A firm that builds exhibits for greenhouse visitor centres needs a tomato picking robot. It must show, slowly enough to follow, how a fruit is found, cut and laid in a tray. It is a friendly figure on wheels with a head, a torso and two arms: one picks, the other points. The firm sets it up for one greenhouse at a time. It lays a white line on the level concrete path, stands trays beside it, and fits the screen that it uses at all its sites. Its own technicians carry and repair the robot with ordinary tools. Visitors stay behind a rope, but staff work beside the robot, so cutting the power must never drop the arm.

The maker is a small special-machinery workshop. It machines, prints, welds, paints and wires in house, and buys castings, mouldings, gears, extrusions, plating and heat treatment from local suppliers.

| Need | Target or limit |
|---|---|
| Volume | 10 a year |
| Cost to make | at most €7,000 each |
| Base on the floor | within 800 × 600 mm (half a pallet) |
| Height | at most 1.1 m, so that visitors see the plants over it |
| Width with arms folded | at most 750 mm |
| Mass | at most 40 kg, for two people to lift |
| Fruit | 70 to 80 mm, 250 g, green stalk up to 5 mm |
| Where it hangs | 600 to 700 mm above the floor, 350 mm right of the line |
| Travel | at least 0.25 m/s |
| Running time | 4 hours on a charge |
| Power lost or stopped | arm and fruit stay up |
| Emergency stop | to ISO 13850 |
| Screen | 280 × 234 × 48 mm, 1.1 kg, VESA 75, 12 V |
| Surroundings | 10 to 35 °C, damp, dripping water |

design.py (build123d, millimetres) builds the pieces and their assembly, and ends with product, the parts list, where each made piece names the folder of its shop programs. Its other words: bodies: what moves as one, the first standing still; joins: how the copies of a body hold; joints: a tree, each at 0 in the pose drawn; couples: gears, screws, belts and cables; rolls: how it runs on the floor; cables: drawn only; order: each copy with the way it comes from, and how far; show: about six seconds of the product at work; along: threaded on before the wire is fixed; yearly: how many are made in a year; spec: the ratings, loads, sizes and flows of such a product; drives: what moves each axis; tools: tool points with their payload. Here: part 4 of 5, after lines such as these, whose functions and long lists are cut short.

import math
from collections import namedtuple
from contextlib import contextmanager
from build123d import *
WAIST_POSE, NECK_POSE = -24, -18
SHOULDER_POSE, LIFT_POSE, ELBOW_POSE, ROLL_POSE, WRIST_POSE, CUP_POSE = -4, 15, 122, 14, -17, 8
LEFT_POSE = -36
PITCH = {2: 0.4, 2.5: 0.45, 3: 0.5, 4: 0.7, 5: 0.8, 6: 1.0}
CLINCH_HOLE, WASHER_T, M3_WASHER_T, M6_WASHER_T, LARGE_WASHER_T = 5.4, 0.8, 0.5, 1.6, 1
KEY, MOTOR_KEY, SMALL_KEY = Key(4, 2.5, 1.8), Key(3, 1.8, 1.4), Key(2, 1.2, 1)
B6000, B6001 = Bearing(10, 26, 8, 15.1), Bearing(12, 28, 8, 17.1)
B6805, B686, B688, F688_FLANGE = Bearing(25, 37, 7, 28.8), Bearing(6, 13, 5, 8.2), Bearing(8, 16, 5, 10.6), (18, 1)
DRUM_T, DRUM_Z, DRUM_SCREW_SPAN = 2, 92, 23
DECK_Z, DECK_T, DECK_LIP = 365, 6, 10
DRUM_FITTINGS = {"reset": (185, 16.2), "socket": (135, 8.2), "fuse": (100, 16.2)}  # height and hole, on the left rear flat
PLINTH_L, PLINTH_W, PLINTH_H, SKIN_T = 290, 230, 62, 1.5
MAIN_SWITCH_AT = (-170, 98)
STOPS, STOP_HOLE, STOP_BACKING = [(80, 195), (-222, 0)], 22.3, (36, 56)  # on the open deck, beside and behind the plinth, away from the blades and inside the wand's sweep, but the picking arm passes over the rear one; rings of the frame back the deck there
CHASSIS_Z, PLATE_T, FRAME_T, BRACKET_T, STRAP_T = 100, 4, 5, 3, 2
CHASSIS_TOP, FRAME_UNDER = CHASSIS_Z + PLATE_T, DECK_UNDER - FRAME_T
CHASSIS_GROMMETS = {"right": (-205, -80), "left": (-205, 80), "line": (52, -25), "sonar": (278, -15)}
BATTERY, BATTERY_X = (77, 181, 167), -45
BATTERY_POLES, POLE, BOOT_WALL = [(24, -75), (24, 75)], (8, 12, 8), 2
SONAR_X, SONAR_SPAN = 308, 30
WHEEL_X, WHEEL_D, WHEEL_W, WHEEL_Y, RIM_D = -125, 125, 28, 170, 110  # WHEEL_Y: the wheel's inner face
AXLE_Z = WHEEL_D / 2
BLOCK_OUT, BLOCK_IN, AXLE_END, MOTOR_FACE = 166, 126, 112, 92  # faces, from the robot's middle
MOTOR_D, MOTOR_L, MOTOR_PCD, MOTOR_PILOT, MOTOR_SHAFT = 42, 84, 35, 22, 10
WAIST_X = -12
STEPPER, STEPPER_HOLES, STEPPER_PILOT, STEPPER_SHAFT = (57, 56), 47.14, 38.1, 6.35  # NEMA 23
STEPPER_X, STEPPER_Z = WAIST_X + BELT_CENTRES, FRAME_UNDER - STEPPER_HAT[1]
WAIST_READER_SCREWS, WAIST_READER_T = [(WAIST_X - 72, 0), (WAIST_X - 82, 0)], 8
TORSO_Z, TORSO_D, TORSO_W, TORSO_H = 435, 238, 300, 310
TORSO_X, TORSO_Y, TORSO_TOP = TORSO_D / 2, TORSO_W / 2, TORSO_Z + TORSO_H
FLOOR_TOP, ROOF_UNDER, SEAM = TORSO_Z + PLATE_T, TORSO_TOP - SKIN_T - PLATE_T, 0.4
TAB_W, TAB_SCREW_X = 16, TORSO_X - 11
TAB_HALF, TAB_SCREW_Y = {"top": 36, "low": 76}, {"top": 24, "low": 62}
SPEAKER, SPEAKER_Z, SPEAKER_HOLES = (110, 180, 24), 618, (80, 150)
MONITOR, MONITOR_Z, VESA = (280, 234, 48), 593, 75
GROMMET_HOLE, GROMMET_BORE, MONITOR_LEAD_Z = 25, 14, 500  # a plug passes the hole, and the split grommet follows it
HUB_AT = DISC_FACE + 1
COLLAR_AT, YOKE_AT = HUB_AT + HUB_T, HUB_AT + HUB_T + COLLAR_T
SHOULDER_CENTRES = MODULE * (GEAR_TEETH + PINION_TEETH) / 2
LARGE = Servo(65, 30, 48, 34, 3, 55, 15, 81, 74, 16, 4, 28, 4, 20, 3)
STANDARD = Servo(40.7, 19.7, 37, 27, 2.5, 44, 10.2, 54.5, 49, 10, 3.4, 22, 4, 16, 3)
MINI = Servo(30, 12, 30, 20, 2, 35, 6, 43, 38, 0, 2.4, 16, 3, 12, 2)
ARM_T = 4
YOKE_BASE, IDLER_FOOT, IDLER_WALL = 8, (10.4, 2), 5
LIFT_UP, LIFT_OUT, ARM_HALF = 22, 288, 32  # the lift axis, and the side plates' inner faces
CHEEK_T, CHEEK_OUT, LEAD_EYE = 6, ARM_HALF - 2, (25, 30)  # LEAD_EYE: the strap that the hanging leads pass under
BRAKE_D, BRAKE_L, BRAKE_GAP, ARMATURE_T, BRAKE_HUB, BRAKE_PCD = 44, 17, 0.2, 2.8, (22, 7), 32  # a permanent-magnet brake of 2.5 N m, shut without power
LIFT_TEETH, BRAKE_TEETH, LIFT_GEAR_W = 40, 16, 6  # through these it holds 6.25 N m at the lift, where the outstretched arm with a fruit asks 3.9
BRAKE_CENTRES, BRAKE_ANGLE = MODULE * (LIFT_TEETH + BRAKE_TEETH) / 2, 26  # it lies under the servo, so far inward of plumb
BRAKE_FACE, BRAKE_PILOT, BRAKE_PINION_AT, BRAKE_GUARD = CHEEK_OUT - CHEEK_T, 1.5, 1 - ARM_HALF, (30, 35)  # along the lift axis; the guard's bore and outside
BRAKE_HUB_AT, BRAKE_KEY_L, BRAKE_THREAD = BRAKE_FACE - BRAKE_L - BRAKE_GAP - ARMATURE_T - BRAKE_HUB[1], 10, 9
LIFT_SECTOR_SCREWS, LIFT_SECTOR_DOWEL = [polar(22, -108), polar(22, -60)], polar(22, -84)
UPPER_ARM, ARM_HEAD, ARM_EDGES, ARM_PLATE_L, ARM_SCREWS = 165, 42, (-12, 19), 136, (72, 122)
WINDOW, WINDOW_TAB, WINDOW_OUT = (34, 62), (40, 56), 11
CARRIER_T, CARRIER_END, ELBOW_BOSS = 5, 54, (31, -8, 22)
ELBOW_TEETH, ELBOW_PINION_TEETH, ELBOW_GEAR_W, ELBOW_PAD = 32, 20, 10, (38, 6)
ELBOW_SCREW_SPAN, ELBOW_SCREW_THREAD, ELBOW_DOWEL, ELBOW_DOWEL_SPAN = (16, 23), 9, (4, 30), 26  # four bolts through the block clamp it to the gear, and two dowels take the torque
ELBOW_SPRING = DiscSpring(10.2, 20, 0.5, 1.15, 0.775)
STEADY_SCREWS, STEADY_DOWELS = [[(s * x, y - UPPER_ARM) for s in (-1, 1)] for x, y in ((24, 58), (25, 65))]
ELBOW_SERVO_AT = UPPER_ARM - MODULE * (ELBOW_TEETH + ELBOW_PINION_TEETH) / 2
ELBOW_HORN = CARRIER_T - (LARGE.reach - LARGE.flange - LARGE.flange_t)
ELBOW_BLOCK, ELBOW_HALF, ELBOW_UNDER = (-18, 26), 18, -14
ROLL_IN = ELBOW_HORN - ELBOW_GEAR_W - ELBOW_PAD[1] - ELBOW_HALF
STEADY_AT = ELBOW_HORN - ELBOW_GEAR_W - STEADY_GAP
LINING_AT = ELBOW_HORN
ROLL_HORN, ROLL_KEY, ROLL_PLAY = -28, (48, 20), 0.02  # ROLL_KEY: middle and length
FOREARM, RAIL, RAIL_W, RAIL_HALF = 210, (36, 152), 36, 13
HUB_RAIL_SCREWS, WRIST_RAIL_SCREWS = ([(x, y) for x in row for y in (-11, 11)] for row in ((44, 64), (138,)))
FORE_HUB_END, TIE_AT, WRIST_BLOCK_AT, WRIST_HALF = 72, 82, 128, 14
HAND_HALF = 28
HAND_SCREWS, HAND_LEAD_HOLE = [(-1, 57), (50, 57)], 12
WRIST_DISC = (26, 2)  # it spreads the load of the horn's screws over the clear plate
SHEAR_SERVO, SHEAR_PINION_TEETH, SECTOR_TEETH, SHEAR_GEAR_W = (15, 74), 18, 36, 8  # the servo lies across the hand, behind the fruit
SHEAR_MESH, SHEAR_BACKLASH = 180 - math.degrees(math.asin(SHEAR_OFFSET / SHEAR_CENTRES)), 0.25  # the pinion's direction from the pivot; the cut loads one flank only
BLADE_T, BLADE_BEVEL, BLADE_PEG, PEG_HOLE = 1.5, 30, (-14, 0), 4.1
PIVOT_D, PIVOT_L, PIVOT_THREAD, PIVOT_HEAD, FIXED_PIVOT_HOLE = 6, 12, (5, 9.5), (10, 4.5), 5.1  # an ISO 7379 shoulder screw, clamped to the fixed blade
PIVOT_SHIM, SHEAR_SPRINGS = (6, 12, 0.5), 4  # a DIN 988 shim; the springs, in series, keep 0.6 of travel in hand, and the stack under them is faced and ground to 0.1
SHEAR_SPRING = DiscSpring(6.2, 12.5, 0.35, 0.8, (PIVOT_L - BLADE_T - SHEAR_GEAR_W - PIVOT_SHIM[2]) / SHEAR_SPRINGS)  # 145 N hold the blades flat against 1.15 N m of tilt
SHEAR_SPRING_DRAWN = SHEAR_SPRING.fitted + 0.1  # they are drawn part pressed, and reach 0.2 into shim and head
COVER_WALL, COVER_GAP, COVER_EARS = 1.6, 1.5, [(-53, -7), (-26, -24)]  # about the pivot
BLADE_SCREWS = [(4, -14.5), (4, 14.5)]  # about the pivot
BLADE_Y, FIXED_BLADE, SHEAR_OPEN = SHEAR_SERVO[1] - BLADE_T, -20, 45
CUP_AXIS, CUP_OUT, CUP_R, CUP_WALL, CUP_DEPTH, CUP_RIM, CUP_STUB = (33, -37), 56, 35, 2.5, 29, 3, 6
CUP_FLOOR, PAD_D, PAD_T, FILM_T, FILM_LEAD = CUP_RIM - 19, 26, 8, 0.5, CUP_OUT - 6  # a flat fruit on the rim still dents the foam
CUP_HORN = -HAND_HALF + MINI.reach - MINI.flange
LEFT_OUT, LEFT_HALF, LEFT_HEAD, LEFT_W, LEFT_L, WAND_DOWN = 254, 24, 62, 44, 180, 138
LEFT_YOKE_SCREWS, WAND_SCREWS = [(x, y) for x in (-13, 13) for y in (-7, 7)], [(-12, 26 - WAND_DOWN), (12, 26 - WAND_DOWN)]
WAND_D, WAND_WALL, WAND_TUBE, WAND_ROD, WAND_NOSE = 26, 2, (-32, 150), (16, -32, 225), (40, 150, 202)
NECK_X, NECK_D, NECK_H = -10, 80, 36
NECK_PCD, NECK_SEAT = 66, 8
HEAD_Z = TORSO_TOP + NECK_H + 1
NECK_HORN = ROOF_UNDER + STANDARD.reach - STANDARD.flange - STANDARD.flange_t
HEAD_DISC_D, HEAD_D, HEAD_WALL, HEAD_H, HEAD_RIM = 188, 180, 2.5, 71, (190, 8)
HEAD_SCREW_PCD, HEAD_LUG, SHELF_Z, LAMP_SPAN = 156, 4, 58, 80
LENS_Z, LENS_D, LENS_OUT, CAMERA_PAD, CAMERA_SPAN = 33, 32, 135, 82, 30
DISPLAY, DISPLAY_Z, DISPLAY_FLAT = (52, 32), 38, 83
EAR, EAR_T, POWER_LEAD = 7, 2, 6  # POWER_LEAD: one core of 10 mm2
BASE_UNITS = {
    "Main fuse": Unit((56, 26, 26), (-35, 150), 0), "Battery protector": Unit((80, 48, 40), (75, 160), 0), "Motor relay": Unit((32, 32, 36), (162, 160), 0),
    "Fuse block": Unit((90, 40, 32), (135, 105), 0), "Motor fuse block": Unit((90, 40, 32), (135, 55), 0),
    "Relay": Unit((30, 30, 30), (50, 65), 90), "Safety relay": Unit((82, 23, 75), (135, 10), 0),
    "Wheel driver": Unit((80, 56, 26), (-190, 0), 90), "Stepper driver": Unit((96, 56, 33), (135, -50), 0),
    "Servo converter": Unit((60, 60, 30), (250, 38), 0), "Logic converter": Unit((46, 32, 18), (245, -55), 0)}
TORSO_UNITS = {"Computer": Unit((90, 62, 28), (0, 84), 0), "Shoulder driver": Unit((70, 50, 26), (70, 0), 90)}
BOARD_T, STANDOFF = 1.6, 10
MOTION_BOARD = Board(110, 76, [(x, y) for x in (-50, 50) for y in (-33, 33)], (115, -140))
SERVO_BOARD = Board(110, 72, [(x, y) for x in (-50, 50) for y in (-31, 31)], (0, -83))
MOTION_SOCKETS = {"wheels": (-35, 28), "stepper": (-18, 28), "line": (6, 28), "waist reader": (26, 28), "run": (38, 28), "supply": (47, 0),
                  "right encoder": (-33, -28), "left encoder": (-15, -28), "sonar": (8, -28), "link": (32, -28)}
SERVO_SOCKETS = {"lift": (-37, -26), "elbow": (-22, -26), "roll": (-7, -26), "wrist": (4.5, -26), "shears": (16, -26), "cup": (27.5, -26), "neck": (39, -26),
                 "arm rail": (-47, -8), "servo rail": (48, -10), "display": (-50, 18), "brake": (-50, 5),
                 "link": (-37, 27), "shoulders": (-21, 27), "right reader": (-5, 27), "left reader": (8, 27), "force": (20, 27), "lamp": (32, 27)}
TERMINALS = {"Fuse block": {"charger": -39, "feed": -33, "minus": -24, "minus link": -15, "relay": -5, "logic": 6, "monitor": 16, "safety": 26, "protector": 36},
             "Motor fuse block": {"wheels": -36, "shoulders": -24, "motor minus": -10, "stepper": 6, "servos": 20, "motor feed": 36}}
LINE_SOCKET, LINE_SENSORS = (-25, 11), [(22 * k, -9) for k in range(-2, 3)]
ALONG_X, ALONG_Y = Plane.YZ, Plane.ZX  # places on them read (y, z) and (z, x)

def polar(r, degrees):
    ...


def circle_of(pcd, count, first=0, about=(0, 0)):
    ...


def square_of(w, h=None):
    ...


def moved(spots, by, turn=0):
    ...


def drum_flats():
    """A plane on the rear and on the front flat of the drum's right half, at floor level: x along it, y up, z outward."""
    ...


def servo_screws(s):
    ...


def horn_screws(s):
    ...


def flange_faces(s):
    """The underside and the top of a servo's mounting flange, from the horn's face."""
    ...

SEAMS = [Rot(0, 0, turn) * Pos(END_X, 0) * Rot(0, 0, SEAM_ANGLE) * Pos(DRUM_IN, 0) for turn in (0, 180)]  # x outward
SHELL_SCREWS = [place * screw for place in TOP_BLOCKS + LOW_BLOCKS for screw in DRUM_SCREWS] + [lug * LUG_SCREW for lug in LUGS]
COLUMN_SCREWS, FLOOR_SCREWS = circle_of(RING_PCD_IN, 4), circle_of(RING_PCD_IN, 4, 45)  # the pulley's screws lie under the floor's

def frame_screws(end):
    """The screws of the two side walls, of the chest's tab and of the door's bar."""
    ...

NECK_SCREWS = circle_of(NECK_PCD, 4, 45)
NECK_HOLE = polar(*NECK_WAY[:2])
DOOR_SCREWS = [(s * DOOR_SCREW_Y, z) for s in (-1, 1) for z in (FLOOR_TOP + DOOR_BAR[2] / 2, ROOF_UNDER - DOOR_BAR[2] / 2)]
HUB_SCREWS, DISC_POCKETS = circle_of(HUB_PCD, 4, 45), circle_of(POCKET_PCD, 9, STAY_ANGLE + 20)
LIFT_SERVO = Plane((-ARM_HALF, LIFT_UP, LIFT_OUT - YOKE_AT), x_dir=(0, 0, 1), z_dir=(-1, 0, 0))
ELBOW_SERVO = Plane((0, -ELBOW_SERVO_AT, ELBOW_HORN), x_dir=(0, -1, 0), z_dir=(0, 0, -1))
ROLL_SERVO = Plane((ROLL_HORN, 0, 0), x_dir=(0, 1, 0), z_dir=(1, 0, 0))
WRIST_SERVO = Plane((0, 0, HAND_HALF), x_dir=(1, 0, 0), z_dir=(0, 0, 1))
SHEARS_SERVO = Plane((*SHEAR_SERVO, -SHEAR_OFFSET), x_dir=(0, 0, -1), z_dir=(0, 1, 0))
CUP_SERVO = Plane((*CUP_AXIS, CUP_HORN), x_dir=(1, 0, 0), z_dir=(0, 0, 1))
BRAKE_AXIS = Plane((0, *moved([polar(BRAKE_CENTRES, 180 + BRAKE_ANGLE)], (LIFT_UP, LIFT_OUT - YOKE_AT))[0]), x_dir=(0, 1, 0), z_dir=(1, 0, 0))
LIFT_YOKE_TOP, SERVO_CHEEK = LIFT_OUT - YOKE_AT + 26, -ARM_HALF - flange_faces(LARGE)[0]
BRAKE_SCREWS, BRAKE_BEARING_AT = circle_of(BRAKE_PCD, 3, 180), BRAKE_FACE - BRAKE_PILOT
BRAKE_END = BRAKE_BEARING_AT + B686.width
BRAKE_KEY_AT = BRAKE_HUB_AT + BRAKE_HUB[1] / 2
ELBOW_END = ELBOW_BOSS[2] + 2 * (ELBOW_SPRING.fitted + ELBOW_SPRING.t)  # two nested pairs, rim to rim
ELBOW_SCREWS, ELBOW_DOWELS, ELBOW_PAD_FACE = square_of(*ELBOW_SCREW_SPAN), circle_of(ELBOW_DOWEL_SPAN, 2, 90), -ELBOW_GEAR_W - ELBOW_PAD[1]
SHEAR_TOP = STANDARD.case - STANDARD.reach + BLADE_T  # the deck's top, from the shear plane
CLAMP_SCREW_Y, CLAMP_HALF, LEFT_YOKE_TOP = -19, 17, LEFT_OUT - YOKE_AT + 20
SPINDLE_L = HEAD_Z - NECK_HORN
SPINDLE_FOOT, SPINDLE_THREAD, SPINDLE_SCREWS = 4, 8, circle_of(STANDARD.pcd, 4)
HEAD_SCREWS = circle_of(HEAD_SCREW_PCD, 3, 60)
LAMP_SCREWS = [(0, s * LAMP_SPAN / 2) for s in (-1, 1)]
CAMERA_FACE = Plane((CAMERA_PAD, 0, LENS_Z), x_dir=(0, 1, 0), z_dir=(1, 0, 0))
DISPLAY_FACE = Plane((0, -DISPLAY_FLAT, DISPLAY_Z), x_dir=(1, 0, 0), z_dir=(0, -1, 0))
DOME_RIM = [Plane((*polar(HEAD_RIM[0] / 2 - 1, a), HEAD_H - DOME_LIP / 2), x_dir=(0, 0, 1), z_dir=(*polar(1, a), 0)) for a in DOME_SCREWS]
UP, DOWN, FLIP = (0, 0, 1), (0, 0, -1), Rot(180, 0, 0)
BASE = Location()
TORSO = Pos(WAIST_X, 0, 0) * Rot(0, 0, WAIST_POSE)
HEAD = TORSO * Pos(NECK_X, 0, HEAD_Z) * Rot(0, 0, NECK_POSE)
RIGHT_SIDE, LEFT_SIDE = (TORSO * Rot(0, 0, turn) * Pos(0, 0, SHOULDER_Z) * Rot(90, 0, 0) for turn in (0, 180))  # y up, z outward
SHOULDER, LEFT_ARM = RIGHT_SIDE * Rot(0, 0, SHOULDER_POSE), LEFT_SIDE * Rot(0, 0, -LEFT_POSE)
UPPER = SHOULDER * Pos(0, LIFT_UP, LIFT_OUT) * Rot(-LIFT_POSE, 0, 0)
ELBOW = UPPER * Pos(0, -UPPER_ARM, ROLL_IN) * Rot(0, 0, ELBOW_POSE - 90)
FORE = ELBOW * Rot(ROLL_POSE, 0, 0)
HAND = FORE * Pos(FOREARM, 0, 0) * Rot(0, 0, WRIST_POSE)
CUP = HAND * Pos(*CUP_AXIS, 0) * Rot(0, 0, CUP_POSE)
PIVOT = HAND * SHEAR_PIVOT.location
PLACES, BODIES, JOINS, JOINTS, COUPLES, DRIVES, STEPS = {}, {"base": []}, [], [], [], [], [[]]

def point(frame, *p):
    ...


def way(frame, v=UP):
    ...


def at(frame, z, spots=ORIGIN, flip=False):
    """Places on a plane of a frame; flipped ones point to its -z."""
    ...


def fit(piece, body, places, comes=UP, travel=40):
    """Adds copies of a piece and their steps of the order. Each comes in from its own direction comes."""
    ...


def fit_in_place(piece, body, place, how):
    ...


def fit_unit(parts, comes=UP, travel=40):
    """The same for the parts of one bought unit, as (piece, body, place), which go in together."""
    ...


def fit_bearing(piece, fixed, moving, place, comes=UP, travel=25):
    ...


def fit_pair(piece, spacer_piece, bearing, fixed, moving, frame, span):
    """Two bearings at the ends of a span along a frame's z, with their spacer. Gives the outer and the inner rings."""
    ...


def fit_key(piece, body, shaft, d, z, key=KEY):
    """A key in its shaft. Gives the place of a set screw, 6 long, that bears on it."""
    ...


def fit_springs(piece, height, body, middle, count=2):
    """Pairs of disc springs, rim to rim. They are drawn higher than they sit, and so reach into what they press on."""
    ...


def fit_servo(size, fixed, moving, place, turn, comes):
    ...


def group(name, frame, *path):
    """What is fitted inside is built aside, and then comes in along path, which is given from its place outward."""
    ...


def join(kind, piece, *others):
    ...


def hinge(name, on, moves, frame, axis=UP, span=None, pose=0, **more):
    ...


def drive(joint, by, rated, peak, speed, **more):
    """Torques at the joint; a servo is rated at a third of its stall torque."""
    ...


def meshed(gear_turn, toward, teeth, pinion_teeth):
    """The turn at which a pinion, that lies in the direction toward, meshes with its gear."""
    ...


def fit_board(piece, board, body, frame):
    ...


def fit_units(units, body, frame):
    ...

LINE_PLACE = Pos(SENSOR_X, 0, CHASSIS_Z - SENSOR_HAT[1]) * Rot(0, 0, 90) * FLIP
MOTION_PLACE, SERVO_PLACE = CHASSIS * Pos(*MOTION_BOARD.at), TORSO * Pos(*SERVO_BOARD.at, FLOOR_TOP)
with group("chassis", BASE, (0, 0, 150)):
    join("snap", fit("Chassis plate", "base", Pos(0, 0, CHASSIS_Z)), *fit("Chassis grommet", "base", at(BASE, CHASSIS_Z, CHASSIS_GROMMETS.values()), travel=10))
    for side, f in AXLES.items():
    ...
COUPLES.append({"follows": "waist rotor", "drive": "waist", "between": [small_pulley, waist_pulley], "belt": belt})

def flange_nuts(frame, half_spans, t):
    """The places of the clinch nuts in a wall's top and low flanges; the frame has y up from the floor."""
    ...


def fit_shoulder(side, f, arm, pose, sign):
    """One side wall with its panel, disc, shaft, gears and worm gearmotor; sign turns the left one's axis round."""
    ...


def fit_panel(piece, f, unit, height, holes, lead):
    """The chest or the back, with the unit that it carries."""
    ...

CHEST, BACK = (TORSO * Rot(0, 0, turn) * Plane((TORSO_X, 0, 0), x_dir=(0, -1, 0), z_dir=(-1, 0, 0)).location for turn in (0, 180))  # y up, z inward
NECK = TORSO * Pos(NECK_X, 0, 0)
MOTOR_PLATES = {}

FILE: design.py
with group("torso", TORSO, (0, 0, 80)):
    fit("Torso floor", "torso", TORSO * Pos(0, 0, TORSO_Z))
    fit_units(TORSO_UNITS, "torso", TORSO * Pos(0, 0, FLOOR_TOP))
    fit_board("Servo board", SERVO_BOARD, "torso", SERVO_PLACE)
    for side, f, arm, pose, sign in (("right", RIGHT_SIDE, SHOULDER, SHOULDER_POSE, 1), ("left", LEFT_SIDE, LEFT_ARM, LEFT_POSE, -1)):
        with group(f"{side} wall", f, (0, 0, 100)):
            MOTOR_PLATES[side] = fit_shoulder(side, f, arm, pose, sign)
    fit("Sunk screw", "torso", at(TORSO, TORSO_Z, frame_screws("low")[0], True))
    with group("roof", TORSO, (0, 0, 60)):
        fit("Torso roof", "torso", TORSO * Pos(0, 0, ROOF_UNDER))
        place = NECK * Pos(0, 0, NECK_HORN)
        neck_servo = fit_servo("Standard", "torso", "head", place, NECK_POSE, DOWN)
        fit("Board screw", "torso", at(place, flange_faces(STANDARD)[0], servo_screws(STANDARD), True))
    fit("Sunk screw", "torso", at(TORSO, ROOF_UNDER + PLATE_T, frame_screws("top")[0]))
    with group("chest", CHEST, (0, 0, -100)):
        panel = fit_panel("Chest panel", CHEST, ["Speaker"], SPEAKER_Z, square_of(*SPEAKER_HOLES), SPEAKER_Z - 60)
        join("press", panel, *fit("Clinch nut", "torso", flange_nuts(CHEST * Pos(0, 0, TORSO_X - TAB_SCREW_X), TAB_SCREW_Y, SKIN_T), travel=10))
    fit("Door bar", "torso", [BACK * Pos(0, z, SKIN_T) * Rot(90, 0, 0) for _, z in DOOR_SCREWS[:2]], (0, -1, 0))
    fit("Sunk screw", "torso", at(TORSO, TORSO_Z, sum(frame_screws("low")[1:], []), True) + at(TORSO, ROOF_UNDER + PLATE_T, sum(frame_screws("top")[1:], [])))
fit("Chassis screw", "torso", at(TORSO, FLOOR_TOP, FLOOR_SCREWS), travel=30)  # put in through the open back

# ---------------------------------------------------------------- neck and head
fit("Top panel", "torso", TORSO * Pos(0, 0, TORSO_TOP - SKIN_T))
spindle = fit("Neck spindle", "head", HEAD * Pos(0, 0, -SPINDLE_L))
fit("Horn screw", "head", at(HEAD, SPINDLE_FOOT - SPINDLE_L, horn_screws(STANDARD)))
with group("neck", TORSO, (0, 0, 50)):  # it centres itself on the spindle before its screws are tightened
    neck = fit("Neck", "torso", NECK * Pos(0, 0, TORSO_TOP))
    outer, inner = fit_bearing("Neck bearing", "torso", "head", NECK * Pos(0, 0, TORSO_TOP + NECK_H - B6805.width))
fit("Neck screw", "torso", at(NECK, TORSO_TOP + NECK_SEAT, NECK_SCREWS), travel=50)
join("glue", neck, outer)
join("glue", spindle, inner)
fit("Head disc", "head", HEAD)
fit("Small washer", "head", at(HEAD, DECK_T, SPINDLE_SCREWS))
fit("Spindle screw", "head", at(HEAD, DECK_T + M3_WASHER_T, SPINDLE_SCREWS))
HOUSING = HEAD * Pos(0, 0, DECK_T)
with group("head housing", HEAD, (0, 0, 40)):
    housing = fit("Head housing", "head", HOUSING)
    fit("Camera", "head", HOUSING * CAMERA_FACE.location, DOWN, 60)
    fit("Camera screw", "head", at(HOUSING * CAMERA_FACE.location, 4, square_of(CAMERA_SPAN)))
    join("snap", housing, fit("Display", "head", HOUSING * DISPLAY_FACE.location))
    fit("Lamp", "head", HOUSING * Pos(0, 0, SHELF_Z + 4))
    fit("Tapping screw", "head", at(HOUSING, SHELF_Z + 6, LAMP_SCREWS))
fit("Housing screw", "head", at(HOUSING, HEAD_LUG, HEAD_SCREWS), travel=80)
fit("Dome", "head", HOUSING * Pos(0, 0, HEAD_H))
fit("Dome screw", "head", [HOUSING * plane.location for plane in DOME_RIM])
hinge("neck", "torso", "head", HEAD, span=(-60, 60), pose=NECK_POSE)
drive("neck", neck_servo, 1, 3.4, 90)

# ---------------------------------------------------------------- hubs and left arm
for side, arm, yoke in (("right", SHOULDER, "Lift yoke"), ("left", LEFT_ARM, "Left yoke")):
    for piece, z in (("Shoulder hub", HUB_AT), ("Shoulder collar", COLLAR_AT), (yoke, YOKE_AT)):
        fit(piece, f"{side} shoulder", arm * Pos(0, 0, z))
    for piece in ("Yoke sleeve", "Yoke screw"):
        fit(piece, f"{side} shoulder", at(arm, YOKE_AT + YOKE_BASE, HUB_SCREWS), travel=150)
LEFT_PLATES = LEFT_ARM * Pos(0, 0, LEFT_OUT) * Rot(0, -90, 0)  # x outward, y up, z forward
WAND = LEFT_PLATES * Pos(0, -WAND_DOWN, 0)
left_screws = lambda spots: at(LEFT_PLATES, LEFT_HALF + ARM_T, spots) + at(LEFT_PLATES, -LEFT_HALF - ARM_T, spots, True)
with group("left arm", LEFT_PLATES, (90, 0, 0)):
    clamp = fit("Wand clamp", "left shoulder", WAND)
    fit("Left arm plate", "left shoulder", at(LEFT_PLATES, LEFT_HALF))
    fit("Left arm plate", "left shoulder", at(LEFT_PLATES, -LEFT_HALF - ARM_T), DOWN)
    fit("Arm screw", "left shoulder", left_screws(WAND_SCREWS))
    with group("wand", WAND, (0, 0, 90)):
        tube = fit("Wand tube", "left shoulder", WAND)
        ends = [fit("Wand plug", "left shoulder", WAND * Pos(0, 0, WAND_TUBE[0]), DOWN), fit("Wand nose", "left shoulder", WAND * Pos(0, 0, WAND_TUBE[1]))]
        join("glue", tube, *ends)
        join("glue", fit("Wand rod", "left shoulder", WAND, travel=250), *ends)
    join("clamp", clamp, tube)
    fit("Clamp screw", "left shoulder", WAND * Pos(CLAMP_HALF, CLAMP_SCREW_Y, 0) * Rot(0, 90, 0), travel=50)
    fit("Lock nut", "left shoulder", WAND * Pos(-CLAMP_HALF, CLAMP_SCREW_Y, 0) * Rot(0, -90, 0), travel=25)
fit("Arm screw", "left shoulder", left_screws(LEFT_YOKE_SCREWS))


# ---------------------------------------------------------------- right arm
def fit_idler(body, place):
    """An idler pin, screwed on from inside its cheek; place is the outer face of its bearing, z inward."""
    pin = fit("Idler pin", body, place * Pos(0, 0, B688.width) * FLIP, travel=15)
    fit("Sunk screw", body, place * Pos(0, 0, B688.width + IDLER_FOOT[1] + IDLER_WALL), travel=70)
    return pin


SIDE_PLATES = UPPER * Rot(0, -90, 0)  # x outward, y up the arm, z backward
LIFT_IDLER, WRIST_IDLER = SIDE_PLATES * Pos(0, 0, -ARM_HALF - ARM_T), HAND * Pos(0, 0, -HAND_HALF - ARM_T)
lift_pin = fit_idler("right shoulder", LIFT_IDLER)
LIFT_PLACE = SHOULDER * Pos(0, 0, YOKE_AT) * LIFT_SERVO.location
lift_servo = fit_servo("Large", "right shoulder", "upper arm", LIFT_PLACE, LIFT_POSE, UP)
fit("Arm screw", "right shoulder", at(LIFT_PLACE, flange_faces(LARGE)[1], servo_screws(LARGE)))
BRAKE = SHOULDER * Pos(0, 0, YOKE_AT) * BRAKE_AXIS.location  # x up, y outward, z forward
BRAKE_ROTOR = BRAKE * Rot(0, 0, meshed(90 - LIFT_POSE, 180 + BRAKE_ANGLE, LIFT_TEETH, BRAKE_TEETH) + 6 * 360 / BRAKE_TEETH)  # its set screw looks away from the servo
fit_bearing("Brake bearing", "right shoulder", "brake rotor", BRAKE * Pos(0, 0, BRAKE_BEARING_AT), DOWN, 70)
with group("brake", BRAKE, (0, 0, -BRAKE_PILOT - 0.2), (0, 70, 0)):
    fit_unit([("Brake", "right shoulder", BRAKE * Pos(0, 0, BRAKE_FACE)), ("Brake armature", "brake rotor", BRAKE_ROTOR * Pos(0, 0, BRAKE_HUB_AT))])
fit("Sunk screw", "right shoulder", at(BRAKE, CHEEK_OUT, BRAKE_SCREWS))
with group("brake shaft", BRAKE, (0, 0, -70)):
    brake_pinion = fit("Brake pinion", "brake rotor", BRAKE_ROTOR)
    outer, inner = fit_bearing("Small bearing", "right shoulder", "brake rotor", BRAKE * Pos(0, 0, SERVO_CHEEK), travel=50)
    set_screw = fit_key("Brake key", "brake rotor", BRAKE_ROTOR, B688.bore, BRAKE_KEY_AT, SMALL_KEY)
join("glue", brake_pinion, inner)
join("glue", "Lift yoke-1", outer)
fit("Small washer", "brake rotor", BRAKE_ROTOR * Pos(0, 0, BRAKE_END))
fit("Horn screw", "brake rotor", BRAKE_ROTOR * Pos(0, 0, BRAKE_END + M3_WASHER_T))
fit("Set screw", "brake rotor", set_screw, travel=30)  # tightened with a feeler in the brake's gap
ELBOW_AXIS, ELBOW_PLACE, ROLL_PLACE = UPPER * Pos(0, -UPPER_ARM, 0), UPPER * ELBOW_SERVO.location, ELBOW * ROLL_SERVO.location
with group("upper arm", SIDE_PLATES, (0, 0, -110)):
    carrier = fit("Elbow carrier", "upper arm", UPPER)
    near = fit_bearing("Gear bearing", "upper arm", "elbow", ELBOW_AXIS * Pos(0, 0, ELBOW_BOSS[1]), DOWN)
    far = fit_bearing("Elbow bearing", "upper arm", "elbow", ELBOW_AXIS * Pos(0, 0, ELBOW_BOSS[2] - B6000.width))
    join("glue", carrier, near[0], far[0], fit("Friction ring", "upper arm", ELBOW_AXIS * Pos(0, 0, LINING_AT), DOWN))
    spin = -90 - meshed(ELBOW_POSE - 90, 90, ELBOW_TEETH, ELBOW_PINION_TEETH)
    elbow_servo = fit_servo("Large", "upper arm", "elbow rotor", ELBOW_PLACE, spin, DOWN)
    elbow_pinion = fit("Elbow pinion", "elbow rotor", ELBOW_PLACE * Rot(0, 0, spin))
    fit("Pinion screw", "elbow rotor", at(ELBOW_PLACE * Rot(0, 0, spin), ELBOW_GEAR_W, horn_screws(LARGE)))
    with group("steady", UPPER, (0, 0, -30)):
        place = UPPER * Pos(0, 0, STEADY_AT - BRACKET_T)
        join("press", fit("Pinion steady", "upper arm", place), *fit("Steady dowel", "upper arm", at(place, 0, STEADY_DOWELS), travel=15))
    fit("Arm screw", "upper arm", at(place, 0, STEADY_SCREWS, True))
    fit("Arm screw", "upper arm", at(ELBOW_PLACE, flange_faces(LARGE)[0], servo_screws(LARGE), True))
    with group("elbow", UPPER, (0, 0, -45)):
        elbow_block = fit("Elbow block", "elbow", ELBOW)
        outers, _ = fit_pair("Small bearing", "Roll spacer", B688, "elbow", "forearm", ELBOW * ALONG_X.location, ELBOW_BLOCK)
        join("glue", elbow_block, *outers)
        with group("roll drive", ELBOW, (-110, 0, 0)):
            roll_servo = fit_servo("Standard", "elbow", "forearm", ROLL_PLACE, ROLL_POSE, UP)
            fit("Roll shaft", "forearm", ROLL_PLACE * Rot(0, 0, ROLL_POSE))
            fit("Horn screw", "forearm", at(ROLL_PLACE * Rot(0, 0, ROLL_POSE), 4, horn_screws(STANDARD)))
        fit("Tapping screw", "elbow", at(ROLL_PLACE, flange_faces(STANDARD)[0], servo_screws(STANDARD), True))
        place = ELBOW * Pos(0, 0, ELBOW_HORN - ROLL_IN)
        with group("elbow gear", ELBOW, (0, 0, 40)):
            elbow_gear = fit("Elbow gear", "elbow", place)
            join("press", elbow_gear, *fit("Elbow dowel", "elbow", at(place, -ELBOW_DOWEL[1], ELBOW_DOWELS), DOWN))
        fit("Large washer", "elbow", at(ELBOW, ELBOW_UNDER, ELBOW_SCREWS, True))
        fit("Elbow bolt", "elbow", at(ELBOW, ELBOW_UNDER - LARGE_WASHER_T, ELBOW_SCREWS, True), travel=50)
    middle, nested = ELBOW_AXIS * Pos(0, 0, (ELBOW_BOSS[2] + ELBOW_END) / 2), ELBOW_SPRING.free + ELBOW_SPRING.t
    fit("Elbow spring", "elbow", middle * Pos(0, 0, -nested), travel=20)
    fit_springs("Elbow spring", ELBOW_SPRING.free, "elbow", middle)
    fit("Elbow spring", "elbow", middle * Pos(0, 0, nested) * FLIP, DOWN, 20)
    fit("Elbow washer", "elbow", ELBOW_AXIS * Pos(0, 0, ELBOW_END))
    fit("Elbow screw", "elbow", ELBOW_AXIS * Pos(0, 0, ELBOW_END + M6_WASHER_T))
    with group("idler plate", SIDE_PLATES, (0, 0, -30)):
        plate = fit("Arm idler plate", "upper arm", SIDE_PLATES * Pos(0, 0, -ARM_HALF - ARM_T))
        outer, inner = fit_bearing("Idler bearing", "upper arm", "right shoulder", LIFT_IDLER)
        join("glue", plate, outer)
        join("glue", lift_pin, inner)
    fit("Arm screw", "upper arm", at(SIDE_PLATES, -ARM_HALF - ARM_T, [(0, -u) for u in ARM_SCREWS], True))
    fit("Arm window", "upper arm", UPPER * Pos(0, 0, WINDOW_OUT), (-1, 0, 0), 15)
with group("horn plate", SIDE_PLATES, (0, 0, 40)):
    place = SIDE_PLATES * Pos(0, 0, ARM_HALF - LIFT_GEAR_W)
    lift_sector = fit("Lift sector", "upper arm", place)
    join("press", lift_sector, fit("Sector dowel", "upper arm", place * Pos(*LIFT_SECTOR_DOWEL)))
    fit("Arm horn plate", "upper arm", SIDE_PLATES * Pos(0, 0, ARM_HALF))
    fit("Sector screw", "upper arm", at(SIDE_PLATES, ARM_HALF + ARM_T, LIFT_SECTOR_SCREWS))
fit("Horn screw", "upper arm", at(SIDE_PLATES, ARM_HALF + ARM_T, horn_screws(LARGE)))
fit("Arm screw", "upper arm", at(SIDE_PLATES, ARM_HALF + ARM_T, [(0, -u) for u in ARM_SCREWS]))
hinge("lift", "right shoulder", "upper arm", UPPER, (-1, 0, 0), (0, 90), LIFT_POSE)
hinge("brake rotor", "right shoulder", "brake rotor", BRAKE, DOWN)
COUPLES.append({"follows": "brake rotor", "drive": "lift", "ratio": -LIFT_TEETH / BRAKE_TEETH, "between": [brake_pinion, lift_sector]})
hinge("elbow", "upper arm", "elbow", ELBOW_AXIS, span=(0, 135), pose=ELBOW_POSE)
hinge("elbow rotor", "upper arm", "elbow rotor", UPPER * Pos(0, -ELBOW_SERVO_AT, ELBOW_HORN))
COUPLES.append({"follows": "elbow rotor", "drive": "elbow", "ratio": -ELBOW_TEETH / ELBOW_PINION_TEETH, "between": [elbow_pinion, elbow_gear]})
drive("lift", lift_servo, 4.9, 14.7, 60, brake=True)
drive("elbow", elbow_servo, 3.4, 18, 60)  # less what the friction ring takes

WRIST = FORE * Pos(FOREARM, 0, 0)
WRIST_PLACE, SHEARS_PLACE, CUP_PLACE = WRIST * WRIST_SERVO.location, HAND * SHEARS_SERVO.location, HAND * CUP_SERVO.location
rail_screws = lambda spots: at(FORE, RAIL_HALF + ARM_T, spots) + at(FORE, -RAIL_HALF - ARM_T, spots, True)
ROLL_AXIS = FORE * ALONG_X.location
fit("Hub spacer", "forearm", ROLL_AXIS, travel=60)
fit_key("Roll key", "forearm", ROLL_AXIS, B688.bore, ROLL_KEY[0], SMALL_KEY)
fit("Forearm hub", "forearm", FORE, (1, 0, 0))
fit("Roll washer", "forearm", ROLL_AXIS * Pos(0, 0, FORE_HUB_END))
fit("Roll screw", "forearm", ROLL_AXIS * Pos(0, 0, FORE_HUB_END + LARGE_WASHER_T))
with group("forearm", FORE, (170, 0, 0)):
    fit("Wrist block", "forearm", WRIST)
    wrist_pin = fit_idler("forearm", WRIST_IDLER)
    wrist_servo = fit_servo("Standard", "forearm", "hand", WRIST_PLACE, WRIST_POSE, UP)
    fit("Tapping screw", "forearm", at(WRIST_PLACE, flange_faces(STANDARD)[1], servo_screws(STANDARD)))
    rails = fit("Forearm rail", "forearm", at(FORE, RAIL_HALF) + at(FORE, -RAIL_HALF, flip=True))
    fit("Long tapping screw", "forearm", rail_screws(WRIST_RAIL_SCREWS))
fit("Rail screw", "forearm", rail_screws(HUB_RAIL_SCREWS))
join("tie", rails[1], fit_in_place("Cable tie", "forearm", FORE * Pos(TIE_AT, 0, -RAIL_HALF) * FLIP, "tied"))
hinge("forearm roll", "elbow", "forearm", FORE, (1, 0, 0), (-90, 90), ROLL_POSE)
hinge("wrist", "forearm", "hand", WRIST, span=(-60, 60), pose=WRIST_POSE)
drive("forearm roll", roll_servo, 1, 3.4, 90)
drive("wrist", wrist_servo, 1, 3.4, 90)

# ---------------------------------------------------------------- hand
with group("hand", HAND, (0, 0, -90)):
    plate = fit("Hand idler plate", "hand", HAND * Pos(0, 0, -HAND_HALF - ARM_T))
    outer, inner = fit_bearing("Idler bearing", "hand", "forearm", WRIST_IDLER)
    join("glue", plate, outer)
    join("glue", wrist_pin, inner)
    cup_servo = fit_servo("Mini", "hand", "cup", CUP_PLACE, CUP_POSE, UP)
    fit("Mini screw", "hand", at(CUP_PLACE, flange_faces(MINI)[1], servo_screws(MINI)))
    with group("cup", HAND, (0, 0, 50)):
        cup = fit("Cup", "cup", CUP)
        FLOOR = CUP * Pos(CUP_OUT, CUP_FLOOR, 0) * Rot(-90, 0, 0)
        film = fit("Force sensor", "cup", FLOOR)
        join("glue", film, cup, fit("Cup pad", "cup", FLOOR * Pos(0, 0, FILM_T)))
    fit("Mini screw", "cup", at(CUP, CUP_HORN + 3, horn_screws(MINI)), travel=50)
    with group("shears", HAND, (0, 40, 0)):
        fit("Shear deck", "hand", HAND)
        spin = meshed(FIXED_BLADE + SHEAR_OPEN, SHEAR_MESH, SECTOR_TEETH, SHEAR_PINION_TEETH) - 90
        shear_servo = fit_servo("Standard", "hand", "shear rotor", SHEARS_PLACE, spin, DOWN)
        fit("Tapping screw", "hand", at(SHEARS_PLACE, flange_faces(STANDARD)[0], servo_screws(STANDARD), True))
        shear_pinion = fit("Shear pinion", "shear rotor", SHEARS_PLACE * Rot(0, 0, spin))
        fit("Shear pinion screw", "shear rotor", at(SHEARS_PLACE * Rot(0, 0, spin), SHEAR_GEAR_W, horn_screws(STANDARD)))
        with group("blades", PIVOT, (0, 0, 30)):
            fit("Fixed blade", "hand", PIVOT * Rot(0, 0, FIXED_BLADE) * FLIP, DOWN)
            place = PIVOT * Rot(0, 0, FIXED_BLADE + SHEAR_OPEN)
            fit("Moving blade", "blade", place)
            with group("sector", PIVOT, (0, 0, 30)):
                sector = fit("Shear sector", "blade", place * Pos(0, 0, BLADE_T))
                join("press", sector, fit("Blade dowel", "blade", place * Pos(*BLADE_PEG, 0.1)))
            fit("Pivot washer", "hand", PIVOT * Pos(0, 0, BLADE_T + SHEAR_GEAR_W))
            fit_springs("Shear spring", SHEAR_SPRING_DRAWN, "hand", PIVOT * Pos(0, 0, PIVOT_L - SHEAR_SPRINGS * SHEAR_SPRING.fitted / 2), SHEAR_SPRINGS)
            fit("Pivot screw", "hand", PIVOT)
            fit("Pivot nut", "hand", PIVOT * Pos(0, 0, -BLADE_T) * FLIP, travel=15)
        fit("Tapping screw", "hand", at(PIVOT, 0, BLADE_SCREWS))
        fit("Gear cover", "hand", PIVOT)
        fit("Tapping screw", "hand", at(PIVOT, SHEAR_TOP + 2, COVER_EARS))
    fit("Long tapping screw", "hand", at(HAND, -HAND_HALF - ARM_T, HAND_SCREWS, True))
fit("Hand horn plate", "hand", HAND * Pos(0, 0, HAND_HALF))
fit("Wrist disc", "hand", HAND * Pos(0, 0, HAND_HALF + ARM_T))
fit("Wrist screw", "hand", at(HAND, HAND_HALF + ARM_T + WRIST_DISC[1], horn_screws(STANDARD)))
fit("Long tapping screw", "hand", at(HAND, HAND_HALF + ARM_T, HAND_SCREWS))
hinge("cup", "hand", "cup", CUP, span=(-70, 30), pose=CUP_POSE)
hinge("shears", "hand", "blade", PIVOT, span=(0, SHEAR_OPEN), pose=SHEAR_OPEN)
hinge("shear rotor", "hand", "shear rotor", SHEARS_PLACE)
COUPLES.append({"follows": "shear rotor", "drive": "shears", "ratio": -SECTOR_TEETH / SHEAR_PINION_TEETH, "between": [shear_pinion, sector]})
drive("cup", cup_servo, 0.3, 1, 90)
drive("shears", shear_servo, 1.8, 6, 90)

# ---------------------------------------------------------------- the back goes on once all leads are plugged in, and comes off first
with group("back", BACK, (0, 0, -100)):
    fit_panel("Back panel", BACK, ["Monitor", "Monitor screen"], MONITOR_Z, square_of(VESA), MONITOR_LEAD_Z)
fit("Door screw", "torso", at(BACK, 0, DOOR_SCREWS, True), travel=80)

# ---------------------------------------------------------------- the drum: each half slides off along its seams' tangent, and bares battery, boards and belt
LEFT_DRUM = Pos(0, 0, DRUM_Z) * Rot(0, 0, 180)
FITTINGS = {name: LEFT_DRUM * drum_flats()[1].location * Pos(0, height, 0) for name, (height, _) in DRUM_FITTINGS.items()}
with group("left drum", SEAMS[0], (0, 450, 0)):
    fit("Left drum", "base", LEFT_DRUM)
    for piece, nut, place in zip(("Reset button", "Charging socket", "Fuse holder"), ("Panel nut", "Socket nut", "Panel nut"), FITTINGS.values()):
        fit(piece, "base", place, travel=50)
        fit(nut, "base", place * Pos(0, 0, -DRUM_T) * FLIP, travel=50)
fit("Right drum", "base", Pos(0, 0, DRUM_Z), way(SEAMS[1], (0, 1, 0)), 450)
fit("Drum screw", "base", [screw * Pos(0, 0, DRUM_T) for screw in SHELL_SCREWS])


# ================================================================ electrics
# Rails   12 V, 50 A with every drive stalled: battery > main fuse (60 A) > battery protector (65 A), which drops out at 10.5 V.
#               A black lead from its ground pin to the fuse block's minus bus gives it 0 V, and the main switch closes its two remote pins over two cores.
#               Its output stud feeds the fuse block and the motor relay. These leads are 10 mm2. The charging socket reaches the main fuse through the fuse holder (5 A).
#         12 V, 14 A, always on: fuse block > relay (15 A fuse), 5 V converter (5 A), monitor (2 A) and safety relay (2 A).
#         12 V motor rail, 36 A: motor relay (70 A) > motor fuse block > wheel driver (20 A fuse), shoulder driver (15 A), stepper driver (5 A) and 7.4 V converter (10 A).
#         12 V arm rail, 11 A: relay > XT30 plug > servo board > elbow servo (5 A at stall, 5 A fuse), and lift servo and brake (5 and 0.75 A, one 6.3 A fuse); the display shows its voltage.
#         7.4 V, 10 A: servo converter > XT60 plug > servo board > roll, wrist, shear and neck servos (2.2 A at stall) and the cup's (1 A), a 3 A fuse each, and the display (0.5 A fuse).
#         5 V, 5 A: logic converter > motion board and computer; the computer feeds the camera, the loudspeaker and, through the servo board, the lamp.
#               A diode from the lamp's 5 V keeps the servo board's controller running while both its rails are down; it then holds its lines to the drives low.
#         Each branch returns by its own second core to its block's minus bus, and the two buses to the battery.
#         On each board, sockets of one housing have the same pins for ground and plus and the same voltage, so that no slip of a plug reverses a supply.
# Stop    The two stop buttons have two contacts each, wired in series on two channels to the safety relay. Its three contacts open at once: they drop the motor relay and the arm rail's relay, and take RUN from the motion board.
#         So every drive loses its power, with no controller in the way, and none starts a move. The brake shuts and holds the lift, the worms the shoulders, and the friction ring the elbow.
#         Releasing the buttons starts nothing: only the reset button brings the rails back, and the boards then wait for a new command and start from the angles that they read.
#         The servo board also measures the battery, and parks the arm at 11 V. The main switch, the protector or a blown fuse shut the brake as a stop button does.
# Drives  Wheel motors (8 A at stall): wheel driver, 2 x 12 A; their encoders go to the motion board, which steers the driver and shuts off a stalled wheel.
#         Waist stepper (2.8 A): stepper driver, 4 A; step and direction from the motion board, which checks the steps against the waist reader's absolute angle.
#         Shoulder motors (5 A at stall; the worms lock themselves): shoulder driver, 2 x 7 A; steered by the servo board, which reads both angle readers.
#         Servos: one three-core lead each from the servo board, through the right shoulder's shaft or up the torso. Its third core sets angle and torque limit,
#               and reports angle and load; shears and elbow are limited to their rated torque.
#         Lift brake (0.75 A): a transistor on the servo board, behind the lift's fuse, releases it only while the lift moves; its two-core lead runs through the same shaft.
# Sensors Line board and sonar: motion board, which reads the line with the emitters on and off, and so takes out the daylight. Force sensor and lamp: servo board.
#         Camera: computer, which finds a fruit's range from two views as the base rolls, and talks to both boards over serial links.
# Leads end in plugs, have a loop to spare at each joint and at the back, and are tied every 60; they are drawn taut and bare, with one tie on the forearm
CABLES, LEAD = [], 3.5  # LEAD: a sheathed lead of three cores
RED, BLACK, GREY, BROWN, ORANGE, WHITE = (f"{colour} rubber" for colour in ("red", "black", "grey", "brown", "orange", "white"))


def cable(d, finish, *runs):
    """A cable along its runs, each a body, a frame and corners in that frame. The corners are rounded to four diameters.

    With several finishes it is a bundle of so many single cores."""
    corners = [(body, Vector(point(frame, *p))) for body, frame, *spots in runs for p in spots]
    legs = [b - a for (_, a), (_, b) in zip(corners, corners[1:])]
    wanted = [0, *[4 * d * math.tan(math.radians(a.get_angle(b) / 2)) for a, b in zip(legs, legs[1:])], 0]
    shares = [0.97 * leg.length / max(a + b, 0.1) for leg, a, b in zip(legs, wanted, wanted[1:])]
    stations = [(*corners[0], legs[0])]
    for k, ((body, corner), before, after) in enumerate(zip(corners[1:], legs, legs[1:])):
        reach = wanted[k + 1] * min(1, *shares[k:k + 2])
        stations += [(body, corner - before.normalized() * reach, before), (body, corner + after.normalized() * reach, after)][reach < 0.2:]
    stations.append((*corners[-1], legs[-1]))
    cores, offset = ([finish], 0) if isinstance(finish, str) else (finish, 0.27 * d)
    for k, core in enumerate(cores):
        side, through = Plane((0, 0, 0), z_dir=legs[0]).x_dir.rotate(Axis((0, 0, 0), legs[0]), 360 * k / len(cores)), []
        for (body, p, heading), (_, _, before) in zip(stations, stations[:1] + stations):
            if before.cross(heading).length > 1e-6:
                side = side.rotate(Axis((0, 0, 0), before.cross(heading)), before.get_angle(heading))
            through.append([body, [round(v, 2) for v in p + side * offset], [round(v, 4) for v in heading.normalized()]])
        CABLES.append({"d": round(d - 2 * offset, 1), "finish": core, "through": through})


def rise(socket, level):
    """From a socket that looks up, to a level; read backward, down into it."""
    return socket, (*socket[:2], level)


def unit_socket(piece, along):
    unit, floor = (BASE_UNITS[piece], CHASSIS_TOP) if piece in BASE_UNITS else (TORSO_UNITS[piece], FLOOR_TOP)
    return (*moved([(along, 0)], unit.at, unit.turn)[0], floor + unit.size[2] - 4)


def terminal(name):
    """A stud or a way of one of the two fuse blocks."""
    return next(unit_socket(piece, ways[name]) for piece, ways in TERMINALS.items() if name in ways)


def motion_socket(name):
    return (*moved([MOTION_SOCKETS[name]], MOTION_BOARD.at)[0], CHASSIS_TOP + STANDOFF + BOARD_T)


def servo_socket(name):
    return (*moved([SERVO_SOCKETS[name]], SERVO_BOARD.at)[0], FLOOR_TOP + STANDOFF + BOARD_T)


def link(d, finish, a, b, level, *via, body="base"):
    """From one socket up to a level, across, and down into another."""
    cable(d, finish, (body, BASE if body == "base" else TORSO, *rise(a, level), *[(*p, level) for p in via], *rise(b, level)[::-1]))


def servo_lead(s, out):
    """A corner in front of a servo's case, and then where its lead leaves the case."""
    return (s.nose + out, 0, 4.5 - s.reach), (s.nose - 2, 0, 4.5 - s.reach)


# ---------------------------------------------------------------- in the drum
MINUS, PLUS = [(BATTERY_X + x, y, CHASSIS_TOP + BATTERY[2] + POLE[2]) for x, y in BATTERY_POLES]
LOW = CHASSIS_TOP + 9  # the level at which leads cross the battery's way out to the right
link(POWER_LEAD, RED, PLUS, unit_socket("Main fuse", -18), 318)
link(POWER_LEAD, RED, unit_socket("Main fuse", 18), unit_socket("Battery protector", -30), 178)
link(POWER_LEAD, RED, unit_socket("Battery protector", 32), unit_socket("Motor relay", -9), 178)
link(POWER_LEAD, RED, unit_socket("Battery protector", 22), terminal("feed"), 178)
link(POWER_LEAD, RED, unit_socket("Motor relay", 9), terminal("motor feed"), 178)
link(POWER_LEAD, BLACK, MINUS, terminal("minus"), 318, (-60, -10), (-25, 45))
link(POWER_LEAD, BLACK, terminal("minus link"), terminal("motor minus"), 168)
cable(3, RED, ("base", FITTINGS["socket"], (1.6, 0, -13), (1.6, 0, -56)), ("base", FITTINGS["fuse"], (3, 0, -56), (3, 0, -36)))
cable(3, RED, ("base", FITTINGS["fuse"], (-3, 0, -36), (-3, 0, -75)), ("base", BASE, (-70, 125, 192), *rise(unit_socket("Main fuse", 8), 192)[::-1]))
cable(3, BLACK, ("base", FITTINGS["socket"], (-1.6, 0, -13), (-1.6, 0, -75)), ("base", BASE, *rise(terminal("charger"), 227)[::-1]))
link(3, BLACK, unit_socket("Battery protector", -14), terminal("protector"), 205)
cable(5, (GREY, GREY), ("base", BASE, *rise((*MAIN_SWITCH_AT, DECK_Z - 26), 300), *rise(unit_socket("Battery protector", 0), 230)[::-1]))
link(5, GREY, (*STOPS[0], DECK_Z - 36), unit_socket("Safety relay", -24), 250)
link(5, GREY, (STOPS[0][0] - 6, STOPS[0][1], DECK_Z - 36), (*STOPS[1], DECK_Z - 36), 308, (-80, 180))
cable(3, GREY, ("base", FITTINGS["reset"], (0, 0, -26), (0, 0, -66)), ("base", BASE, (25, 112, 250), *rise(unit_socket("Safety relay", -34), 205)[::-1]))
link(3.5, BLACK, terminal("safety"), unit_socket("Safety relay", 26), 200)
link(3, GREY, unit_socket("Safety relay", 34), unit_socket("Motor relay", 0), 210)
link(3, GREY, unit_socket("Safety relay", -14), unit_socket("Relay", 0), 195)
link(3, GREY, unit_socket("Safety relay", 14), motion_socket("run"), 200)
link(5, BLACK, terminal("relay"), unit_socket("Relay", 8), 185)
link(7, BLACK, terminal("wheels"), unit_socket("Wheel driver", 32), 165, (30, 114), (-115, 114))
link(5, BLACK, terminal("stepper"), unit_socket("Stepper driver", 0), 215)
link(6, BLACK, terminal("servos"), unit_socket("Servo converter", -20), 190, (190, 35))
link(5, BLACK, terminal("logic"), unit_socket("Logic converter", -15), 222)
link(3.5, BLACK, unit_socket("Logic converter", 0), motion_socket("supply"), 150, (175, -85))
cable(4, GREY, ("base", BASE, *rise(motion_socket("wheels"), 150), (52, -134, 150), (20, -134, LOW), (-90, -134, LOW), (-135, -105, 190), *rise(unit_socket("Wheel driver", 0), 190)[::-1]))
link(3.5, GREY, motion_socket("stepper"), unit_socket("Stepper driver", -30), 175)
cable(5, BLACK, ("base", BASE, *rise(unit_socket("Stepper driver", 38), 205), (200, -20, 225), (200, 0, STEPPER_Z - 50), (STEPPER_X + STEPPER[0] / 2 + 6, 0, STEPPER_Z - 50)))
cable(3, GREY, ("base", BASE, *rise(motion_socket("waist reader"), 205), (40, -125, 330), (-130, -110, 330), (-130, 0, FRAME_UNDER - WAIST_READER_T / 2), (WAIST_X - 88, 0, FRAME_UNDER - WAIST_READER_T / 2)))
cable(3, GREY, ("base", BASE, *rise(motion_socket("sonar"), 165), (190, -70, 165), *rise((*CHASSIS_GROMMETS["sonar"], CHASSIS_Z - 14), 165)[::-1], (SONAR_X - 6, CHASSIS_GROMMETS["sonar"][1], CHASSIS_Z - 14)))
cable(3, GREY, ("base", BASE, *rise(motion_socket("line"), 150), *rise((*CHASSIS_GROMMETS["line"], 16), 150)[::-1]), ("base", LINE_PLACE, (*LINE_SOCKET, STANDOFF + BOARD_T + 1.5)))
for side, s in (("right", -1), ("left", 1)):
    hole_x, hole_y = CHASSIS_GROMMETS[side]
    plug = lambda up: [(x, s * (MOTOR_FACE - MOTOR_L + 6), AXLE_Z + up) for x in (WHEEL_X - MOTOR_D / 2 + 1, WHEEL_X - 55)]
    cable(5, BLACK, ("base", BASE, *plug(3), *rise((hole_x, hole_y - 1.7 * s, AXLE_Z + 3), 160), *rise(unit_socket("Wheel driver", s * 20), 160)[::-1]))
    cable(3, GREY, ("base", BASE, *plug(-3), *rise((hole_x, hole_y + 2.6 * s, AXLE_Z - 3), 178 + 3 * s), (-135, -120, 178 + 3 * s),
                    (-90, 3 * s - 144, LOW), (20, 3 * s - 144, LOW), (52, 3 * s - 150, 150), *rise(motion_socket(f"{side} encoder"), 150)[::-1]))

# ---------------------------------------------------------------- through the waist
MONITOR_PLUGS = [[("torso", BACK, (x, MONITOR_LEAD_Z, 40), (x, MONITOR_LEAD_Z, -16))] for x in (-1.9, 2.2)]
into = lambda socket, level: [("torso", TORSO, *rise(socket, level)[::-1])]
for (x, y), (d, finish, source, level, near, target) in zip(circle_of(24, 6, 30, (WAIST_X, 0)), (
        (6, BLACK, terminal("shoulders"), 232, 22, into(unit_socket("Shoulder driver", 26), 500)),
        (3, BLACK, terminal("monitor"), 240, 55, MONITOR_PLUGS[1]),
        (5, BLACK, unit_socket("Relay", -8), 215, 38, into(servo_socket("arm rail"), 515)),
        (3.5, GREY, motion_socket("link"), 215, -55, into(unit_socket("Computer", -15), 512)),
        (5, BLACK, unit_socket("Logic converter", 15), 236, -36, into(unit_socket("Computer", -30), 500)),
        (6, BLACK, unit_socket("Servo converter", 20), 248, -16, into(servo_socket("servo rail"), 500)))):
    cable(d, finish, ("base", BASE, *rise(source, level), (35, near, 250), (x, y, 305)), ("torso", BASE, (x, y, 500)), *target)

# ---------------------------------------------------------------- in the torso and the head
link(3.5, GREY, unit_socket("Shoulder driver", -2), servo_socket("shoulders"), 484, body="torso")
link(3.5, GREY, unit_socket("Computer", 0), servo_socket("link"), 525, (-40, 20), body="torso")
cable(4, BLACK, ("torso", TORSO, *rise(unit_socket("Computer", -38), 486)), *MONITOR_PLUGS[0])
cable(3.5, BLACK, ("torso", TORSO, *rise(unit_socket("Computer", 32), 520)), ("torso", CHEST, (0, SPEAKER_Z - 60, 40), (0, SPEAKER_Z - 60, -4)))
for (side, plate), along in zip(MOTOR_PLATES.items(), (-26, 12)):
    can = [(0, -SHOULDER_CENTRES - y, -16) for y in (95, 124)]
    cable(4, BLACK, ("torso", plate, *can), ("torso", TORSO, *[(-60, 40, 505)] * (side == "left"), *rise(unit_socket("Shoulder driver", along), 490 if side == "right" else 505)[::-1]))
    cable(LEAD, GREY, ("torso", plate, (12, 30, 9), (48, 30, 9), (48, 30, -60)), ("torso", TORSO, *rise(servo_socket(f"{side} reader"), 540)[::-1]))
cable(LEAD, GREY, ("torso", TORSO, *rise(servo_socket("neck"), 475), (35, -40, 540)), ("torso", NECK * Pos(0, 0, NECK_HORN), *servo_lead(STANDARD, 25)))
for (x, y), (d, finish, source, level, *to) in zip(circle_of(4.2, 3, 90, NECK_HOLE), (
        (3.5, BLACK, unit_socket("Computer", 16), 580, (-20, 12, 40), (25, 22, LENS_Z), (48, 0, LENS_Z), (CAMERA_PAD - 14, 0, LENS_Z)),
        (LEAD, BLACK, servo_socket("display"), 570, (-5, 15, 48), (-30, 0, 44), (0, -45, DISPLAY_Z), (0, 18 - DISPLAY_FLAT, DISPLAY_Z)),
        (LEAD, GREY, servo_socket("lamp"), 560, (0, 0, 42), (0, 0, SHELF_Z + 4)))):
    cable(d, finish, ("torso", TORSO, *rise(source, level)), ("torso", NECK, (x, y, 670), (x, y, HEAD_Z + 32)), ("head", HOUSING, *to))

# ---------------------------------------------------------------- along the right arm
def to_shoulder(name, k, x, y):
    """From the servo board into the hollow shaft."""
    return [("torso", TORSO, *rise(servo_socket(name), 478 + 3 * k), (3 * k - 9, -52, 550)), ("torso", SHOULDER, (x, y, 52))]


IN_SHAFT = circle_of(2 * LEAD + 0.2, 6, 60)  # the leads' places in the shaft, round one in the middle
OVER, UNDER_WRIST = (LIFT_UP + 23, YOKE_AT + 17, LIFT_OUT + 29), -RAIL_W / 2 - 3
for k, (name, row, *to) in enumerate((
        ("lift", 18.5, ("right shoulder", LIFT_PLACE, *servo_lead(LARGE, 14))),
        ("elbow", 14, ("upper arm", UPPER, (14, -14, 26), (14, 4 - WINDOW[0], 9), (17, -2 - WINDOW[1], 9), (17, 28 - UPPER_ARM, 9), (17, 6 - UPPER_ARM, 26)), ("upper arm", ELBOW_PLACE, *servo_lead(LARGE, 18))))):
    x, y = IN_SHAFT[k]
    cable(LEAD, (BROWN, RED, ORANGE), *to_shoulder(name, k, x, y), ("right shoulder", SHOULDER, (x, y, OVER[1]), (row, *OVER[:2]), (row, OVER[0], OVER[2])), *to)
x, y = polar(2 * LEAD - 0.6, 30)
cable(2.5, BLACK, *to_shoulder("brake", 7, x, y), ("right shoulder", SHOULDER, (x, y, YOKE_AT + 8)), ("right shoulder", BRAKE, *[(*polar(BRAKE_D / 2 + out, -70), BRAKE_FACE - 6) for out in (8, 0)]))
for k, (name, (x, y)) in enumerate(zip(("roll", "wrist", "shears", "cup", "force"), [*IN_SHAFT[2:], (0, 0)]), 2):  # these hang in a loop from the hub to the elbow's inner side
    across = (LEAD + 0.1) * (k - 4.5)
    runs = [*to_shoulder(name, k, x, y), ("right shoulder", SHOULDER, (x, y, YOKE_AT), (x + 2, y, OVER[1] + 2 + y), (x + 6, -45, OVER[1] + 2 + y), (x + 6, y - 205, YOKE_AT - 5 + y)), ("elbow", ELBOW, (x, y, -36))]
    if name != "roll":
        runs += [("forearm", FORE, (40, across, -36), (70, across, -RAIL_HALF - ARM_T - 2), (100 + across, across, -RAIL_HALF - ARM_T - 2), (WRIST_BLOCK_AT + across, UNDER_WRIST - 3, -RAIL_HALF - ARM_T - 4)), ("forearm", WRIST, (-58, UNDER_WRIST - 1, across))]
    cable(2 if name == "force" else LEAD, WHITE, *runs, *{
        "roll": [("elbow", ROLL_PLACE, (STANDARD.nose + 14, -22, 4.5 - STANDARD.reach), *servo_lead(STANDARD, 14))],
        "wrist": [("forearm", WRIST, (STANDARD.nose + 14, -24, -12.5)), ("forearm", WRIST_PLACE, *servo_lead(STANDARD, 14))],
        "shears": [("forearm", WRIST, (-38, -22, -46)), ("hand", HAND, (-12, 20, -46)), ("hand", SHEARS_PLACE, *servo_lead(STANDARD, 26))],
        "cup": [("forearm", WRIST, (-38, -22, -40)), ("hand", HAND, (0, 10, -42), (CUP_AXIS[0] + MINI.nose + 12, -18, -42)), ("hand", CUP_PLACE, *servo_lead(MINI, 12))],
        "force": [("forearm", WRIST, (-10, -24, 4)), ("hand", HAND, (8, -42, 4)), ("cup", CUP, (2, CUP_FLOOR - 1.2, 0), (FILM_LEAD, CUP_FLOOR - 1.2, 0))]}[name])


# ================================================================ the pieces
def made(material, finish):
    return {"material": material, "finish": finish}


def bought(name, finish, grams, tapped_holes=(), **more):
    return {"bought": name, "finish": finish, "grams": grams, **({"threads": tapped_holes} if tapped_holes else {}), **more}


def stainless(name):
    return {"bought": name, "finish": "stainless steel"}


def threads(d, spots, z0, z1, pitch=None, male=False):
    return [{"male": male, "d": d, "pitch": pitch or PITCH[d], "from": [x, y, z0], "to": [x, y, z1]} for x, y in spots]


def radial_threads(outside, bores, heights):
    return [{"male": False, "d": 4, "pitch": PITCH[4], "from": [outside / 2, 0, z], "to": [d / 2, 0, z]} for d, z in zip(bores, heights)]


CREAM, IVORY = "#f1ecd2 plastic", "#f6f3ea plastic"
WHEEL_MOTOR = "DC gear motor 12 V 30 W, 60:1, 2 N m, 6 N m at stall, with keyed shaft and Hall encoder"
STEPPER_MOTOR = "stepper motor NEMA 23, 2.8 A, 1.2 N m"
WORM_MOTOR = "self-locking worm gear motor 12 V 20 W, 200:1, 4.4 N m, 7 N m at stall, with keyed shaft"
LARGE_SERVO, STANDARD_SERVO, MINI_SERVO = (f"serial servo {size}, 270 degrees, {torque} N m at stall, with angle feedback, torque limit, horn and plug-in lead"
                                           for size, torque in (("12 V 65 x 30", 14.7), ("7.4 V 40 x 20", 3.4), ("7.4 V 30 x 12", 1)))
CASTOR, SPRUNG_CASTOR, TAIL_ROLLER = "swivel castor 75 mm", "spring-loaded swivel castor 75 mm, 40 N", "fixed castor 63 mm"
TURNTABLE, F688, LCD = "crossed roller turntable bearing 55 x 120 x 15", "flanged ball bearing F688, 8 x 16 x 5", "LCD monitor 12 inch, 12 V 10 W"
LIFT_BRAKE = "power-off permanent-magnet brake 12 V 9 W, 2.5 N m, 44 x 27, with keyed hub and plug-in lead"
FUSE_BLOCK = "blade fuse block 12 V 65 A, four ways on one feed, with a minus bus"
MADE = {
    "Chassis plate": made("aluminium 5052-H32", "aluminium"),
    "Deck frame": made("aluminium 5052-H32", "aluminium"),
    "Post": made("aluminium 6063-T6", "aluminium"),
    "Drum block": made("aluminium 6061-T6", "aluminium"),
    "Drum lug": made("aluminium 6061-T6", "aluminium"),
    "Right drum": made("ABS", "black plastic"),
    "Left drum": made("ABS", "black plastic"),
    "Deck": made("acrylic", "white plastic"),
    "Waist cowl": made("PA12", "dark grey plastic"),
    "Plinth": made("aluminium 5052-H32", "polished aluminium"),
    "Battery tray": made("ABS", "black plastic"),
